**Kick-off: 500 mL separatory funnel with stopcock**

Synthesis and teaching labs need a pear-shaped (Squibb) separatory funnel, with stopper and stopcock, for parting two liquids that do not mix. Their complaints about funnels in use are greased taps that contaminate the sample, and taps that jump from nothing to a gush just as the boundary arrives.

**What it must do**
- Hold 500 mL, with at least 100 mL of free room for shaking, and let the user see the boundary.
- Run off single drops, yet empty a full charge within two minutes. The tap keeps its setting when let go.
- Shut with no more than 0.4 N m, and then pass no drop in ten minutes under a full charge.
- Stand 0.3 bar of vapour pressure for the moments before venting.

**What it must fit**
- Mouth: NS 24/29 ground socket, 24.0 mm wide, taper 1 in 10, 29 mm deep.
- Support: the labs' open-fronted rings, 60 to 85 mm inside, with a 25 mm gap.
- Outlet: hangs plumb and reaches at least 40 mm into a 14/23 flask neck, 12.2 mm at its narrowest.
- At most 420 mm long with its stopper, and 140 mm wide with the tap open, for our customers' rows of stands.
- At most 350 g empty, since it is shaken by hand.

**Conditions**
- Water, ethanol, acetone, dichloromethane and acids, at 5 to 40 °C. No grease, glue or metal may touch the sample.
- Comes apart for cleaning without tools, and is autoclaved at 121 °C in pieces.

**Business**
- 5,000 a year, as a mid-priced product: cost matters, but not ahead of a clean cut.
- The maker is a laboratory glassworks. Skilled time at the flame is scarce, and money for plastics tooling is modest.

**Design reasoning**

**What the funnel has to bear**

The loads are small, but the material is brittle. 500 mL of dichloromethane weighs about 7 N, and shaking may double the total. The 0.3 bar before venting is 0.03 MPa. The tap's torque and a careless push on it matter more, because the tap hangs from a thin tube. I choose borosilicate glass 3.3 for the vessel: it is clear, resists the listed liquids and takes the autoclave. For lasting stress in it I allow 7 MPa.

**A boundary that shrinks**

The cut is sharp only if the boundary is small when it reaches the tap. A cone of 60 degrees included would save about 40 mm of height for the same room. With 10 mL of lower layer left in it, though, its boundary would be near 10 cm², against 7 cm² in a 32 degree cone. The length limit leaves room for the slimmer cone, so I take it.

The bulb is 99 mm across and 194 mm high, with a 2 mm wall. It holds about 674 mL up to the neck: 325 in the straight cone, 146 round the belly and 203 under the shoulder. Rings of 60 and 85 mm both meet the straight part of the cone, 72 and 116 mm above its foot. Hoop stress at 0.3 bar is 0.03 × 47.5 / 2 = 0.7 MPa.

**A tap without grease**

A glass taper plug needs grease, which rules it out. A PTFE plug does not, but it opens too fast: a 4 mm hole through a 13 mm plug goes from shut to fully open in 2 × asin(4/13), about 36 degrees. I choose a screw-down valve instead. A PTFE plunger with a 30 degree cone closes on a glass seat, and a thread of 2 mm pitch moves it. Now 36 degrees of turn, once any play is taken up, gives 0.2 mm of lift and a ring gap of 0.05 mm, which is a dripping gap. Three turns lift it nearly 6 mm, and the tip is then clear of the throat.

The throat is 4 mm, or 12.6 mm². At a mean head of 130 mm it passes about 0.6 × 12.6 mm² × 1.6 m/s = 12 mL/s, so 500 mL takes some 42 s. The stem's bore of 6 mm, narrowed to 4.5 at the mouth, leaves the throat in control.

**Where the tap can go**

With the barrel level, the stem could drop straight from it. But the elbow must turn 90 degrees, and even at a tight 22.5 mm radius the knob's end lies 98 mm from the axis. Adding the bulb's 49.5 mm makes 148 mm, over the limit. I slant the barrel down at 45 degrees. The funnel is then 120 mm wide shut and 124 mm at three turns.

The stem leaves the barrel square and bends 45 degrees to hang plumb. Its last 54 mm are straight, and its bead is 11 mm across. The open knob stays 45 mm above the tip, so it clears a wide receiver too. The fluted grip is 19 mm from the stem at its nearest, which lets a finger in.

The elbow starts 18.5 mm across, narrow enough for the ring's gap, and tapers to 15 mm on a 30 mm radius.

**Pushing and pulling a plunger that does not turn**

If the plunger turned with the knob, its cone would scrub the seat. So the plunger swivels in the knob, and an O-ring's grip in the bore holds it still. The knob's 2.5 mm web pushes on a collar. Four fingers behind the plunger's barbed head pull it back.

At 0.3 N m the thrust is about 300 / (10 × 0.33 + 4.5 × 0.1) = 80 N, taking 0.3 as the thread's friction and 0.1 as the collar's. Less the O-ring's drag of some 14 N, the seat sees about 6 MPa over its projected 11 mm². The web stops 2 mm short of the barrel's end, so the seat closes first. The plunger's shank is only 6 mm thick, which lets it act as a spring and keep the seat pressed.

The O-ring is a bought 8.5 × 2 in FFKM, for the solvents. On its 8.7 mm groove in the 12 mm bore it is squeezed about 17%. Shut, it lies 9 mm behind the port, and opening takes it further away, so the thread stays dry. The lead angle is under 2 degrees, so the thread holds its setting.

Six turns free the knob, and the plunger then pulls out. The O-ring still has 5.5 mm of bore to travel at that point. Even 0.3 bar pushes on it with only 3.4 N, well below its drag.

**Sparing the flame**

At 5,000 a year a blowing mould pays for the bulb: it repeats the shape and leaves only the tail to bend by hand. Neck, valve body and stopper are worked from tube on a glass lathe, which asks for round forms, generous corners and even walls. Socket, bore and seat are ground after the last anneal, because fusing would distort them.

PTFE does not flow like a moulding plastic, so the plunger is turned. The knob, with thread, flutes and fingers in one piece, is injection moulded in polypropylene, and its threaded core unscrews. A small moulded cap closes its end. With the cap a separate piece, the fingers are open to the mould and, once it is off, to rinsing.

**Putting it together**

1. Fuse the neck and then the valve body to the bulb, with the stem plumb. Anneal, grind and wash.
2. Roll the O-ring into the plunger's groove, press the knob over the plunger's head until the fingers snap in, and fit the cap.
3. Push the plunger into the barrel, screw it home dry, test with water and seat the stopper.

**Check against the brief**

- Room: met, about 674 mL against 600.
- Length and width: met, 380 mm with stopper and 124 mm with the tap open.
- Empty mass: met by calculation, 280 g.
- NS 24/29 mouth: met; only its top 0.6 mm is opened out as a lead-in.
- Rings: met. The 18.5 mm foot enters the 25 mm gap.
- Outlet: met, 11 mm in a 12.2 mm neck, with 45 mm of reach.
- Emptying in two minutes, and single drops: to be tested. I expect under a minute.
- Holding a setting: met, by the thread's friction and, within the end play, the O-ring's drag.
- Shutting torque and tightness: to be tested at 0.3 N m.
- 0.3 bar: met by the glass. It can lift the stopper with up to 14 N, more than the taper's grip, so a finger must hold it.
- Liquids, and no grease, glue or metal: met. The sample touches glass, PTFE and FFKM.
- 5 to 40 °C: to be tested. Chilling from 25 to 5 °C takes up an estimated 0.24 mm of the 0.3 mm that plunger and knob give. A lightly shut valve may need another nip. If one shut at 0.3 N m drips too, the shank must be made slimmer, to give more.
- Apart without tools: met for plunger and stopper. The cap's rim gives a fingernail little hold, which is to be tested.
- Autoclaving in pieces: met by the choice of materials. Polypropylene is the first to melt, near 160 °C against 121 °C.
- Cost: not costed. The flame hours and the moulds, above all the knob's unscrewing core, must be priced before release.

The weak spots are the glass elbow and stem. A push of 10 N across the knob gives 10 × 68 / 236 = 2.9 MPa in the elbow, and about 24 N reaches my limit, or 22 N with the tap open. The other hand must therefore hold the barrel. The stem is weaker still against a sideways knock: 10 N at its tip gives 10 × 85 / 85 = 10 MPa at its root, above what I allow for lasting stress. That stays open: the stem must be thickened above its straight part, where 12 mm outside would give 10 × 85 / 159 = 5.3 MPa.

I accept two smaller faults. The end play costs 45 degrees of idle turn at each reversal. About 0.05 mL of film stays round the plunger. A third fault I do not accept: nothing stops a user from unscrewing the knob too far, with only the O-ring's drag then holding the plunger. The valve still needs an opening stop that a hand can release for cleaning.

design.py (build123d, millimetres) builds the pieces and their assembly, and ends with product, the parts list, where each made piece names the folder of its shop programs. Its other words: bodies: what moves as one, the first standing still; joins: how the copies of a body hold; joints: a tree, each at 0 in the pose drawn; after: joints that move first; holds_by: the pair that keeps a setting, or hand, or load; loose: taken away before the rest moves; stops: copies that meet at the end of a range; couples: gears, screws, belts and cables; order: each copy with the way it comes from, and how far; show: about six seconds of the product at work; stands: false if it is held, hung or bolted down; mounted: what a wall, door or bench holds; comes_out: pulls right out; carries: the load of its use; yearly: how many are made in a year; spec: the ratings, loads, sizes and flows of such a product; turn: leaves its place by turning; tolerances: datums, sizes and fits that matter, by piece.

FILE: design.py
"""Squibb separatory funnel, 500 mL, with a screw-down PTFE valve; upright, as it hangs in a ring."""
from math import cos, radians, sin, tan

from build123d import *


# Bulb; z = 0 where the cone runs into the elbow
WALL = 2
BULB_D, BULB_H = 99, 194
CONE_ANGLE, BELLY_R = 16, 75
SHOULDER_ANGLE, SHOULDER_R = 15, 43
VALVE_ANGLE, ELBOW_R, ELBOW_D = 45, 30, 15
ELBOW_DS = (18.5, 16.5, 15.5, ELBOW_D, ELBOW_D)  # at even steps round the bend

# Neck and stopper: ground joint NS 24/29, 1 in 10; z = 0 at the socket's mouth
JOINT_D, JOINT_L, TAPER = 24, 29, 0.1
RIM_D, RIM_H, RIM_BEVEL = 34.5, 10.5, 5.5
NECK_D, WAIST_D, FOOT_D = 26.5, 25.2, 33
HEAD_D, HEAD_WAIST_D, HEAD_H, HEAD_R = 21, 20, 25, 5
DIMPLE_D, DIMPLE = 9, 0.8
STOPPER_WALL, CONE_OVER = 1.8, 1  # the cone runs past both ends of the socket

# Valve body; z = 0 at the barrel's shoulder, and +z points to the knob
BARREL_D, BORE_D = 20, 12
BARREL_L, INLET_L, LEAD_IN_L, LEAD_IN = 42, 17, 2, 0.6
THROAT_D, SEAT_D, SEAT_Z, SEAT_ANGLE, BORE_Z = 4, 5.5, -6, 15, 0  # the seat lies in the inlet, ahead of the shoulder
THREAD_D, PITCH, THREAD_Z = 21, 2, 28  # round thread, right hand, to no standard
PORT_Z, PORT_FILLET = 9.5, 1.5
STEM_D, STEM_BORE, STEM_RUN, STEM_R, STEM_L = 10, 6, 31, 38, 70  # run and length are to the corner of the bend
BEAD_D, BEAD_H, BEAD_BORE = 11, 5, 4.5

# Plunger and O-ring, in the valve body's frame with the valve shut
LAND_D, RING_ID, RING_CORD, RING_Z = 11.8, 8.5, 2, 22.5
GROOVE_D, GROOVE_W, EDGE_BREAK = 8.7, 2.7, 0.2  # the ring is squeezed 12 to 20% over its tolerances
TIP_D, NOSE_D = 2.5, 6
LAND_Z, LAND_END = 7.5, 28  # fully open, the land still fills the bore up to the port's lower lip
PIN_D, COLLAR_D, COLLAR_H = 6, 10, 3
BARB_D, BARB_L, BARB_LAND, PLAY = 7.2, 2.25, 1, 0.25  # the play lets the spread hooks drop in behind the barb

# Knob, and the cap that closes its end; z = 0 at the knob's mouth
KNOB_Z, KNOB_L, KNOB_D, KNOB_END_D = 25.5, 32, 27, 26
FLANGE_D, FLANGE_H, FLANGE_R, MOUTH_D = 29.5, 4, 1, 23.5
FLUTES, FLUTE_R, FLUTE_DEPTH, FLUTE_Z = 14, 2.4, 0.8, 10
DRAFT = 0.15  # in mm over a wall's depth
NUT_Z, WEB_Z, WEB_T = 4.5, 18.5, 2.5  # the web bears the thrust; the plunger's slim shank and nose keep the seat pressed
HOLE_D, HOOK_D, HOOK_BORE = 8, 7.3, 6.2  # the barb runs free as far as the fingers' hooks
FINGER_T, FINGER_L, HOOK_L, SLOT_W = 1.1, 8, 2, 1.2
WELL_D, LIP, LIP_H = 21, 0.2, 6.5  # the cap snaps in behind this lip
CAP_D, CAP_T, SKIRT_L, SKIRT_T = 23, 1.2, 7.5, 0.8

FLOOR_Z = WEB_Z + WEB_T
FINGER_END = FLOOR_Z + FINGER_L
SHOULDER_Z = KNOB_Z + WEB_Z
BARB_Z = KNOB_Z + FINGER_END + PLAY


def slope(degrees):
    return tan(radians(degrees))


def joint_r(z):
    """The ground joint's radius at that height."""
    return (JOINT_D + TAPER * z) / 2


def seat_z(d):
    """Where the seat's cone has that diameter."""
    return SEAT_Z + (d - THROAT_D) / 2 / slope(SEAT_ANGLE)


# Profiles of the round pieces: (r, z), or (r, z, radius of that corner). "stock" is glass left for grinding.
def pear(inset=0):
    belly = (BULB_D - ELBOW_DS[0]) / 2 / slope(CONE_ANGLE)
    crown = BULB_H - (BULB_D - FOOT_D) / 2 * slope(SHOULDER_ANGLE)
    return [
        (ELBOW_DS[0] / 2 - inset, 0),
        (BULB_D / 2 - inset, belly + inset * slope(CONE_ANGLE / 2), BELLY_R - inset),
        (BULB_D / 2 - inset, crown - inset * slope(45 - SHOULDER_ANGLE / 2), SHOULDER_R - inset),
        (FOOT_D / 2, BULB_H - inset),
    ]


def socket(stock=0):
    return [
        (FOOT_D / 2 - 1, -JOINT_L - WALL),
        (joint_r(-JOINT_L - WALL) - stock, -JOINT_L - WALL, 1.8),
        (joint_r(-0.6) - stock, -0.6),
        (joint_r(0) + 0.5, 0),  # lead-in
    ]


def stopper_skin(inset=0, stock=0):
    foot = -JOINT_L - CONE_OVER
    return [
        (0, foot + inset),
        (joint_r(foot) + stock - inset, foot + inset, 1),
        (joint_r(CONE_OVER) + stock - inset, CONE_OVER - inset / 4, 1),
        (HEAD_WAIST_D / 2 - inset, CONE_OVER + 2.5 - inset / 4, 3),
        (HEAD_D / 2 - inset, HEAD_H - inset, HEAD_R - inset),
        (DIMPLE_D / 2, HEAD_H - inset, 3),
        (DIMPLE_D / 4, HEAD_H - DIMPLE - inset, 3),
        (0, HEAD_H - DIMPLE - inset),
    ]


def valve_room(stock=0):
    return [
        (ELBOW_D / 2 - WALL, -INLET_L),
        (ELBOW_D / 2 - WALL, -INLET_L + 2, 6),
        (THROAT_D / 2, SEAT_Z - 1, 2),
        (THROAT_D / 2, SEAT_Z + stock / slope(SEAT_ANGLE)),
        (SEAT_D / 2 - stock, seat_z(SEAT_D)),
        (BORE_D / 2 - stock, BORE_Z, 3),
        (BORE_D / 2 - stock, BARREL_L - LEAD_IN_L),
        (BORE_D / 2 + LEAD_IN, BARREL_L),
    ]


BULB_ROOM = [*pear(WALL), (FOOT_D / 2, BULB_H + 1)]
NECK_SKIN = [
    (FOOT_D / 2, -JOINT_L - WALL), (FOOT_D / 2, -JOINT_L), (WAIST_D / 2, -JOINT_L + 1, 3),  # flared foot
    (NECK_D / 2, -RIM_H, 1.8), (RIM_D / 2, -RIM_H, 1.5), (RIM_D / 2, -RIM_BEVEL, 2.5),  # rim
    (JOINT_D / 2 + 2, 0, 1.5), (JOINT_D / 2, 0),
]
BARREL_SKIN = [
    (ELBOW_D / 2, -INLET_L), (ELBOW_D / 2, -3.5, 3), (BARREL_D / 2, -0.5, 3),
    (BARREL_D / 2, THREAD_Z - PITCH), (THREAD_D / 2, THREAD_Z), (THREAD_D / 2, BARREL_L, 0.8), (BORE_D / 2, BARREL_L),
]
TIP_SKIN = [(STEM_D / 2, STEM_L - BEAD_H - 2), (BEAD_D / 2, STEM_L - BEAD_H + 1, 3), (BEAD_D / 2, STEM_L, 2), (BEAD_BORE / 2, STEM_L)]
TIP_ROOM = [(STEM_BORE / 2, STEM_L - BEAD_H), (BEAD_BORE / 2, STEM_L - 2, 3), (BEAD_BORE / 2, STEM_L - 0.7, 1.5), (STEM_BORE / 2, STEM_L)]
PLUNGER_FRONT = [
    (TIP_D / 2, seat_z(TIP_D)), (NOSE_D / 2, seat_z(NOSE_D)),  # closing cone
    (NOSE_D / 2, LAND_Z - 3), (LAND_D / 2, LAND_Z), (LAND_D / 2, LAND_END),
]
PLUNGER_SHANK = [(PIN_D / 2, LAND_END), (PIN_D / 2, SHOULDER_Z - COLLAR_H)]
PLUNGER_COLLAR = [(COLLAR_D / 2, SHOULDER_Z - COLLAR_H), (COLLAR_D / 2, SHOULDER_Z - EDGE_BREAK), (COLLAR_D / 2 - EDGE_BREAK, SHOULDER_Z)]
PLUNGER_PIN = [(PIN_D / 2, SHOULDER_Z), (PIN_D / 2, BARB_Z)]
PLUNGER_BARB = [(BARB_D / 2, BARB_Z), (BARB_D / 2, BARB_Z + BARB_LAND), (PIN_D / 2 - EDGE_BREAK, BARB_Z + BARB_L)]
KNOB_SKIN = [
    (FLANGE_D / 2, 0, FLANGE_R), (FLANGE_D / 2 - DRAFT, FLANGE_H - 0.6, 1.5), (KNOB_D / 2, FLANGE_H, 0.7),
    (KNOB_END_D / 2, KNOB_L, 2), (0, KNOB_L),
]
KNOB_ROOM = [
    (MOUTH_D / 2, 0), (MOUTH_D / 2 - DRAFT, NUT_Z - PITCH, 2), (THREAD_D / 2, NUT_Z), (THREAD_D / 2, WEB_Z, 0.8),
    (HOLE_D / 2, WEB_Z), (HOOK_D / 2, FINGER_END - HOOK_L, 2), (HOOK_BORE / 2, FINGER_END),
]
CAP_SEAT = [(WELL_D / 2, KNOB_L - LIP_H - 0.5), (WELL_D / 2 - LIP, KNOB_L - LIP_H), (WELL_D / 2, KNOB_L)]
KNOB_WELL = [  # round the fingers, which snap behind the plunger's barb
    (0, FINGER_END), (HOOK_D / 2 + FINGER_T - DRAFT, FINGER_END), (HOLE_D / 2 + FINGER_T, FLOOR_Z, 0.8),
    (WELL_D / 2 - DRAFT / 2, FLOOR_Z, 0.8), *CAP_SEAT,
]
CAP_SKIN = [
    (WELL_D / 2 - LIP, KNOB_L - SKIRT_L), *CAP_SEAT,
    (CAP_D / 2, KNOB_L), (CAP_D / 2 - DRAFT, KNOB_L + CAP_T, 0.8), (0, KNOB_L + CAP_T),  # a fingernail lifts it by this rim
]
CAP_ROOM = [(WELL_D / 2 - LIP - SKIRT_T, KNOB_L - SKIRT_L), (WELL_D / 2 - LIP - SKIRT_T - DRAFT / 2, KNOB_L, 0.5), (0, KNOB_L)]

# The stem leaves the barrel square, and bends until it hangs plumb; DROP lies at the corner of that bend
PORT = Plane((0, 0, PORT_Z), x_dir=(0, 0, 1), z_dir=(-1, 0, 0))
DROP = Plane((-STEM_RUN, 0, PORT_Z), x_dir=(0, 1, 0), z_dir=(-sin(radians(VALVE_ANGLE)), 0, cos(radians(VALVE_ANGLE))))


def elbow_plane(share):
    """The plane across the elbow, that share of the way round it."""
    a = radians(VALVE_ANGLE * share)
    return Plane((ELBOW_R * (1 - cos(a)), 0, -ELBOW_R * sin(a)), x_dir=(cos(a), 0, sin(a)), z_dir=(sin(a), 0, -cos(a)))


def section(profile):
    """The sketch between a profile and the z axis."""
    ends = [(0, p[1]) for p in (profile[-1], profile[0]) if p[0]]
    corners = [(*p, 0) for p in profile + ends]
    with BuildSketch(Plane.XZ) as sketch:
        with BuildLine():
            FilletPolyline([p[:2] for p in corners], radius=[p[2] for p in corners], close=True)
        make_face()
    return sketch.sketch


def make_bulb():
    with BuildPart() as bulb:
        revolve(section(pear()), Axis.Z)
        revolve(section(BULB_ROOM), Axis.Z, mode=Mode.SUBTRACT)
        for inset, mode in ((0, Mode.ADD), (WALL, Mode.SUBTRACT)):  # elbow
            for step, d in enumerate(ELBOW_DS):
                with BuildSketch(elbow_plane(step / (len(ELBOW_DS) - 1))):
                    Circle(d / 2 - inset)
            loft(mode=mode)
    return bulb.part


def make_neck():
    with BuildPart() as neck:
        revolve(section(NECK_SKIN), Axis.Z)
        revolve(section(socket()), Axis.Z, mode=Mode.SUBTRACT)
    return neck.part


def make_stopper():
    with BuildPart() as stopper:
        revolve(section(stopper_skin()), Axis.Z)
        revolve(section(stopper_skin(STOPPER_WALL)), Axis.Z, mode=Mode.SUBTRACT)
    return stopper.part


def make_valve_body():
    with BuildLine() as stem:
        FilletPolyline(PORT.origin, DROP.origin, DROP.offset(STEM_L).origin, radius=STEM_R)
    with BuildPart() as body:
        revolve(section(BARREL_SKIN), Axis.Z)
        with BuildSketch(PORT):
            Circle(STEM_D / 2)
        sweep(path=stem.line)
        fillet([e for e in body.edges(Select.LAST) if e.geom_type == GeomType.BSPLINE], PORT_FILLET)
        revolve(section(valve_room()), Axis.Z, mode=Mode.SUBTRACT)
        with BuildSketch(PORT):
            Circle(STEM_BORE / 2)
        sweep(path=stem.line, mode=Mode.SUBTRACT)
        with BuildSketch(DROP.offset(STEM_L)):  # the tip is gathered into a bead
            Circle(STEM_D)
        extrude(amount=-BEAD_H, mode=Mode.SUBTRACT)
        revolve(DROP * section(TIP_SKIN), Axis(DROP.origin, DROP.z_dir))
        revolve(DROP * section([(STEM_BORE / 2, STEM_L - 2 * BEAD_H), *TIP_ROOM]), Axis(DROP.origin, DROP.z_dir), mode=Mode.SUBTRACT)
    return body.part


def make_plunger():
    with BuildPart() as plunger:
        revolve(section(PLUNGER_FRONT + PLUNGER_SHANK + PLUNGER_COLLAR + PLUNGER_PIN + PLUNGER_BARB), Axis.Z)
        with BuildSketch(Plane.XY.offset(RING_Z)):  # O-ring groove
            Circle(BORE_D / 2)
            Circle(GROOVE_D / 2, mode=Mode.SUBTRACT)
        extrude(amount=GROOVE_W / 2, both=True, mode=Mode.SUBTRACT)
        rims = plunger.edges().filter_by(GeomType.CIRCLE).filter_by_position(Axis.Z, RING_Z - GROOVE_W, LAND_END + 1)
        chamfer(rims.group_by(SortBy.RADIUS)[-1], EDGE_BREAK)
    return plunger.part


def make_o_ring():
    with BuildPart() as ring:
        Torus((GROOVE_D + RING_CORD) / 2, RING_CORD / 2)
    return ring.part


def make_knob():
    lean = (KNOB_D - KNOB_END_D) / 2 / (KNOB_L - FLANGE_H)
    start = (KNOB_END_D / 2 + lean * (KNOB_L - FLUTE_Z) + FLUTE_R - FLUTE_DEPTH, 0, FLUTE_Z)
    with BuildPart() as flute:
        with BuildSketch(Plane(start, x_dir=(-lean, 0, 1), z_dir=(0, 1, 0))):
            SlotCenterPoint((KNOB_L / 2, 0), (0, 0), 2 * FLUTE_R)
            split(bisect_by=Plane.XZ)
        revolve(axis=Axis(start, (-lean, 0, 1)))
    with BuildPart() as knob:
        revolve(section(KNOB_SKIN), Axis.Z)
        with PolarLocations(0, FLUTES):
            add(flute.part, mode=Mode.SUBTRACT)
        revolve(section(KNOB_WELL), Axis.Z, mode=Mode.SUBTRACT)
        revolve(section(KNOB_ROOM), Axis.Z, mode=Mode.SUBTRACT)
        for plane in (Plane.XZ, Plane.YZ):  # crossed slots leave four fingers
            with BuildSketch(plane) as slot:
                Polygon((-SLOT_W / 2, FLOOR_Z), (SLOT_W / 2, FLOOR_Z), (SLOT_W / 2 + DRAFT, KNOB_L), (-SLOT_W / 2 - DRAFT, KNOB_L), align=None)
                fillet(slot.vertices().group_by(Axis.Y)[0], 0.5)
            extrude(amount=HOLE_D / 2 + 2 * FINGER_T, both=True, mode=Mode.SUBTRACT)
    return knob.part


def make_knob_cap():
    with BuildPart() as cap:
        revolve(section(CAP_SKIN), Axis.Z)
        revolve(section(CAP_ROOM), Axis.Z, mode=Mode.SUBTRACT)
    return cap.part


# Places: the funnel's axis is z, and the stem's tip is at the floor
VALVE_ON_BULB = elbow_plane(1).offset(INLET_L).location
STEM_X, _, STEM_Z = (VALVE_ON_BULB * DROP.offset(STEM_L).location).position
BULB_Z = -STEM_Z
MOUTH_Z = BULB_Z + BULB_H + JOINT_L
VALVE = Pos(0, 0, BULB_Z) * VALVE_ON_BULB

if __name__ == "__main__":
    assembly = Compound(children=[
        Pos(0, 0, BULB_Z) * make_bulb(),  # Bulb-1
        Pos(0, 0, MOUTH_Z) * make_neck(),  # Neck-1
        VALVE * make_valve_body(),  # Valve body-1
        Pos(0, 0, MOUTH_Z) * make_stopper(),  # Stopper-1
        VALVE * make_plunger(),  # Plunger-1
        VALVE * Pos(0, 0, RING_Z) * make_o_ring(),  # O-ring-1
        VALVE * Pos(0, 0, KNOB_Z) * make_knob(),  # Knob-1
        VALVE * Pos(0, 0, KNOB_Z) * make_knob_cap(),  # Knob cap-1
    ])

GLASS = "borosilicate glass 3.3"
UP, OUT = [0, 0, 1], elbow_plane(1).z_dir
OPEN, OFF = 3 * 360, (BARREL_L - KNOB_Z - NUT_Z) / PITCH * 360  # degrees to full flow, and until the knob leaves its thread
UNSCREWED = OFF / 360 * PITCH  # the plunger's travel from its seat, as the knob leaves its thread
UNSEALED, CLEAR = BARREL_L - LEAD_IN_L - RING_Z, 52  # as the O-ring reaches the lead-in, and with the tip out of the barrel
SLIDING, BREAKAWAY, WEIGHT = 14, 20, 0.1  # N along the barrel: the O-ring's friction, and the weight of plunger and knob
LIFT = 35
IDLE, DRAG, SHUT = 10, 50, 300  # N mm at the knob: in its end play, against the sliding O-ring, and home on the seat
WIND_UP, SLACK = 55, PLAY / PITCH * 360  # degrees: plunger and knob give 0.3 on the seat, and cooling to 5 C takes 0.24 of it
UNSEAT = [[0, 250], [WIND_UP, IDLE], [WIND_UP + SLACK, IDLE], [WIND_UP + 2 * SLACK, DRAG]]
RESEAT = [[OPEN, IDLE], [OPEN - SLACK, IDLE], [OPEN - 2 * SLACK, DRAG], [WIND_UP, DRAG], [0, SHUT]]
EMPTY, CHARGE = 2.7, 7  # N: the funnel, and 500 mL of a heavy solvent
KNOB_MIDDLE = VALVE * Pos(0, 0, KNOB_Z + KNOB_L * 0.6)  # between finger and thumb
KNOB_GRIP = (KNOB_MIDDLE * Pos(0, -KNOB_END_D / 2, 0)).position
FINGER_TIP = (Rot(0, 0, 45) * Pos(HOOK_D / 2, 0, FINGER_END)).position
NECK_GRIP = [0, -WAIST_D / 2, MOUTH_Z - (RIM_H + JOINT_L) / 2]
STOPPER_GRIP = [0, -HEAD_WAIST_D / 2, MOUTH_Z + HEAD_H * 0.6]
ON_KNOB = {"joint": "valve", "grip": "Knob-1", "at": KNOB_GRIP, "hold": "Valve body-1", "source": "worked",
           "by": [["O-ring-1", "Valve body-1"], ["Knob-1", "Valve body-1"], ["Plunger-1", "Valve body-1"]]}
OFF_THREAD = {"joint": "pull", "grip": "Knob-1", "at": KNOB_MIDDLE.position, "hold": "Valve body-1", "source": "worked",
              "by": [["O-ring-1", "Valve body-1"]]}
ON_STOPPER = {"grip": "Stopper-1", "at": STOPPER_GRIP, "hold": "Neck-1", "source": "worked", "by": [["Stopper-1", "Neck-1"]]}
ON_NECK = {"mate": "support ring", "grip": "Neck-1", "at": NECK_GRIP, "source": "worked", "by": ["weight"]}

product = {
    "name": "Squibb separatory funnel, 500 mL",
    "yearly": 5000,
    "pieces": {
        "Bulb": {"folder": "bulb", "material": GLASS, "finish": "clear"},
        "Neck": {"folder": "neck", "material": GLASS, "finish": "frosted glass"},
        "Valve body": {"folder": "valve_body", "material": GLASS, "finish": "clear",
                       "threads": [{"male": True, "d": THREAD_D, "pitch": PITCH, "from": [0, 0, THREAD_Z], "to": [0, 0, BARREL_L]}]},
        "Stopper": {"folder": "stopper", "material": GLASS, "finish": "clear"},
        "Plunger": {"folder": "plunger", "material": "PTFE", "finish": "white plastic"},
        "Knob": {"folder": "knob", "material": "PP", "finish": "#0a70c8 plastic",
                 "threads": [{"male": False, "d": THREAD_D, "pitch": PITCH, "from": [0, 0, NUT_Z], "to": [0, 0, WEB_Z - 1]}]},
        "Knob cap": {"folder": "knob_cap", "material": "PP", "finish": "#0a70c8 plastic"},
        # The ring is drawn stretched onto its groove's floor, and stands into the bore by its squeeze
        "O-ring": {"bought": f"ORING {RING_ID}x{RING_CORD}", "material": "rubber FFKM", "finish": "black rubber"},
    },
    "bodies": {"funnel": ["Bulb-1", "Neck-1", "Valve body-1"], "knob": ["Knob-1", "Knob cap-1"], "plunger": ["Plunger-1"],
               "seal": ["O-ring-1"], "stopper": ["Stopper-1"]},
    # The glass is fused in the flame and annealed as one body; socket, bore and seat are ground after that
    "joins": [["Neck-1", "Bulb-1", "weld"], ["Valve body-1", "Bulb-1", "weld"], ["Plunger-1", "Knob-1", "snap"],
              ["Knob cap-1", "Knob-1", "snap"]],
    "joints": [
        # The O-ring slides in the bore without turning, and knob and plunger with it; off the thread they pull straight out
        {"name": "pull", "type": "slide", "on": "funnel", "moves": "seal", "at": VALVE.position, "axis": OUT,
         "range": [0, CLEAR], "after": {"valve": OFF}, "comes_out": True, "holds_by": ["O-ring-1", "Valve body-1"]},
        # Shut at 0 and fully open at three turns; it has no opening stop, and leaves its thread at six
        {"name": "valve", "type": "hinge", "on": "seal", "moves": "knob", "at": VALVE.position, "axis": OUT,
         "range": [0, OFF], "holds_by": ["O-ring-1", "Valve body-1"]},
        # The knob turns on the plunger's pin, and the O-ring keeps the plunger from turning, so that the cone doesn't scrub its seat
        {"name": "swivel", "type": "hinge", "on": "knob", "moves": "plunger", "at": VALVE.position, "axis": OUT,
         "holds_by": ["O-ring-1", "Valve body-1"]},
        # The stopper turns without end, either way
        {"name": "stopper", "type": "turn-slide", "on": "funnel", "moves": "stopper", "at": [0, 0, MOUTH_Z], "axis": UP,
         "range": {"slide": [0, LIFT], "turn": [0, 360]}, "loose": True, "holds_by": ["Stopper-1", "Neck-1"]},
    ],
    # The knob's thread drives the slide as far as UNSCREWED
    "couples": [{"follows": "pull", "drive": "valve", "ratio": PITCH / 360, "between": ["Valve body-1", "Knob-1"]}],
    "stops": [
        {"joint": "pull", "at": 0, "between": ["Plunger-1", "Valve body-1"]},
        {"joint": "stopper.slide", "at": 0, "between": ["Stopper-1", "Neck-1"]},
    ],
    "order": [
        {"put": ["Bulb-1"]},
        {"put": ["Neck-1"], "from": UP, "travel": 20},
        {"put": ["Valve body-1"], "from": OUT, "travel": 20},
        {"group": "spindle", "steps": [
            {"put": ["Plunger-1"]},
            {"put": ["O-ring-1"], "from": -OUT, "travel": 30},
            {"put": ["Knob-1"], "from": OUT, "travel": 40},
            {"put": ["Knob cap-1"], "from": OUT, "travel": 10},
        ]},
        {"put": ["@spindle"], "from": OUT, "travel": 60},
        {"put": ["Stopper-1"], "from": UP, "travel": LIFT},
    ],
    "show": [
        {"move": {"stopper.turn": 30, "stopper.slide": LIFT}, "seconds": 1},
        {"move": {"valve": OPEN, "swivel": -OPEN}, "seconds": 2},
        {"move": {"valve": 0, "swivel": 0}, "seconds": 2},
        {"move": {"stopper.turn": 0, "stopper.slide": 0}, "seconds": 1},
    ],
    "stands": False,
    "mounted": ["Bulb-1"],  # it only rests in the user's ring, and is lifted out to be shaken
    "carries": [{"on": ["Bulb-1"], "newtons": CHARGE}],
    "tolerances": {
        "Valve body": {"datums": [[BORE_D / 2, 0, RING_Z], [THREAD_D / 2 - 2, 0, BARREL_L]],
                       "features": [{"at": [0, 0, RING_Z], "d": BORE_D, "size": "H8", "ra": 0.2}]},
        "Plunger": {"datums": [[LAND_D / 2, 0, PORT_Z], [(HOLE_D + COLLAR_D) / 4, 0, SHOULDER_Z]],
                    "features": [{"at": [0, 0, RING_Z], "d": GROOVE_D, "size": "h9", "ra": 0.8},
                                 {"at": [0, 0, PORT_Z], "d": LAND_D, "size": "h9"},
                                 {"at": [(PIN_D + BARB_D) / 4, 0, BARB_Z], "place": 0.03}]},
        "Knob": {"datums": [[COLLAR_D / 2, 0, WEB_Z]], "features": [{"at": FINGER_TIP, "place": 0.07}]},
    },
    "spec": {
        "size": [None, BULB_D, 380],
        "grams": 280,
        "mates": [["Neck-1", "NS 24/29 socket"], ["Stopper-1", "NS 24/29 cone"]],
        "wetted": ["Bulb-1", "Neck-1", "Valve body-1", "Stopper-1", "Plunger-1", "O-ring-1"],
        "meets": ["water", "ethanol", "acetone", "dichloromethane", "acid", "autoclave"],
        "range_c": [5, 121],  # autoclaved with stopper and plunger out
        "celsius": [5, 121],
        "use": "held, wet",
        "flows": [{"of": "water", "bar": 0.03, "in": [0, 0, MOUTH_Z - 2], "out": [STEM_X, 0, 2], "bore": 3,
                   "open": {"valve": OPEN, "stopper.slide": LIFT}, "shut": {"valve": 0, "stopper.slide": LIFT}}],
        "loads": [{"joint": "valve", "newton_metres": SHUT / 1000}, {"in": "Bulb-1", "bar": 0.3}],
        "acts": [
            {"act": "twist the stopper free", **ON_STOPPER, "joint": "stopper.turn", "from": 0, "to": 30,
             "curve": [[0, 100], [5, 30], [30, 10]]},
            {"act": "ground joint, pull the stopper", **ON_STOPPER, "joint": "stopper.slide", "from": 0, "to": LIFT,
             "curve": [[0, 7], [0.3, 0.15], [LIFT, 0.15]]},
            {"act": "ground joint, seat the stopper", **ON_STOPPER, "joint": "stopper.slide", "from": LIFT, "to": 0,
             "curve": [[LIFT, -0.15], [0.3, -0.15], [0, 10]]},
            {"act": "lift", **ON_NECK, "curve": [[0, EMPTY], [150, EMPTY]]},
            # It is shaken in both hands, clear of the ring, and the curve is an estimate
            {"act": "invert and shake, charged, a finger on the stopper", **ON_NECK,
             "curve": [[0, EMPTY + CHARGE], [50, 2 * (EMPTY + CHARGE)], [100, EMPTY + CHARGE]]},
            {"act": "open the valve one turn to vent", **ON_KNOB, "from": 0, "to": 360, "curve": [*UNSEAT, [360, DRAG]]},
            {"act": "open the valve to drain", **ON_KNOB, "from": 0, "to": OPEN, "curve": [*UNSEAT, [OPEN, DRAG]]},
            {"act": "shut the valve", **ON_KNOB, "from": OPEN, "to": 0, "curve": RESEAT},
            {"act": "unscrew the plunger for cleaning", **ON_KNOB, "from": 0, "to": OFF, "curve": [*UNSEAT, [OFF, DRAG]]},
            {"act": "pull the unscrewed plunger out", **OFF_THREAD, "from": UNSCREWED, "to": CLEAR,
             "curve": [[UNSCREWED, BREAKAWAY], [UNSCREWED + 1, SLIDING], [UNSEALED, SLIDING], [UNSEALED + LEAD_IN_L, -WEIGHT], [CLEAR, -WEIGHT]]},
            {"act": "push the plunger back to its thread", **OFF_THREAD, "from": CLEAR, "to": UNSCREWED,
             "curve": [[CLEAR, WEIGHT], [UNSEALED + LEAD_IN_L, WEIGHT], [UNSEALED, BREAKAWAY], [UNSEALED - 1, SLIDING], [UNSCREWED, SLIDING]]},
        ],
    },
}
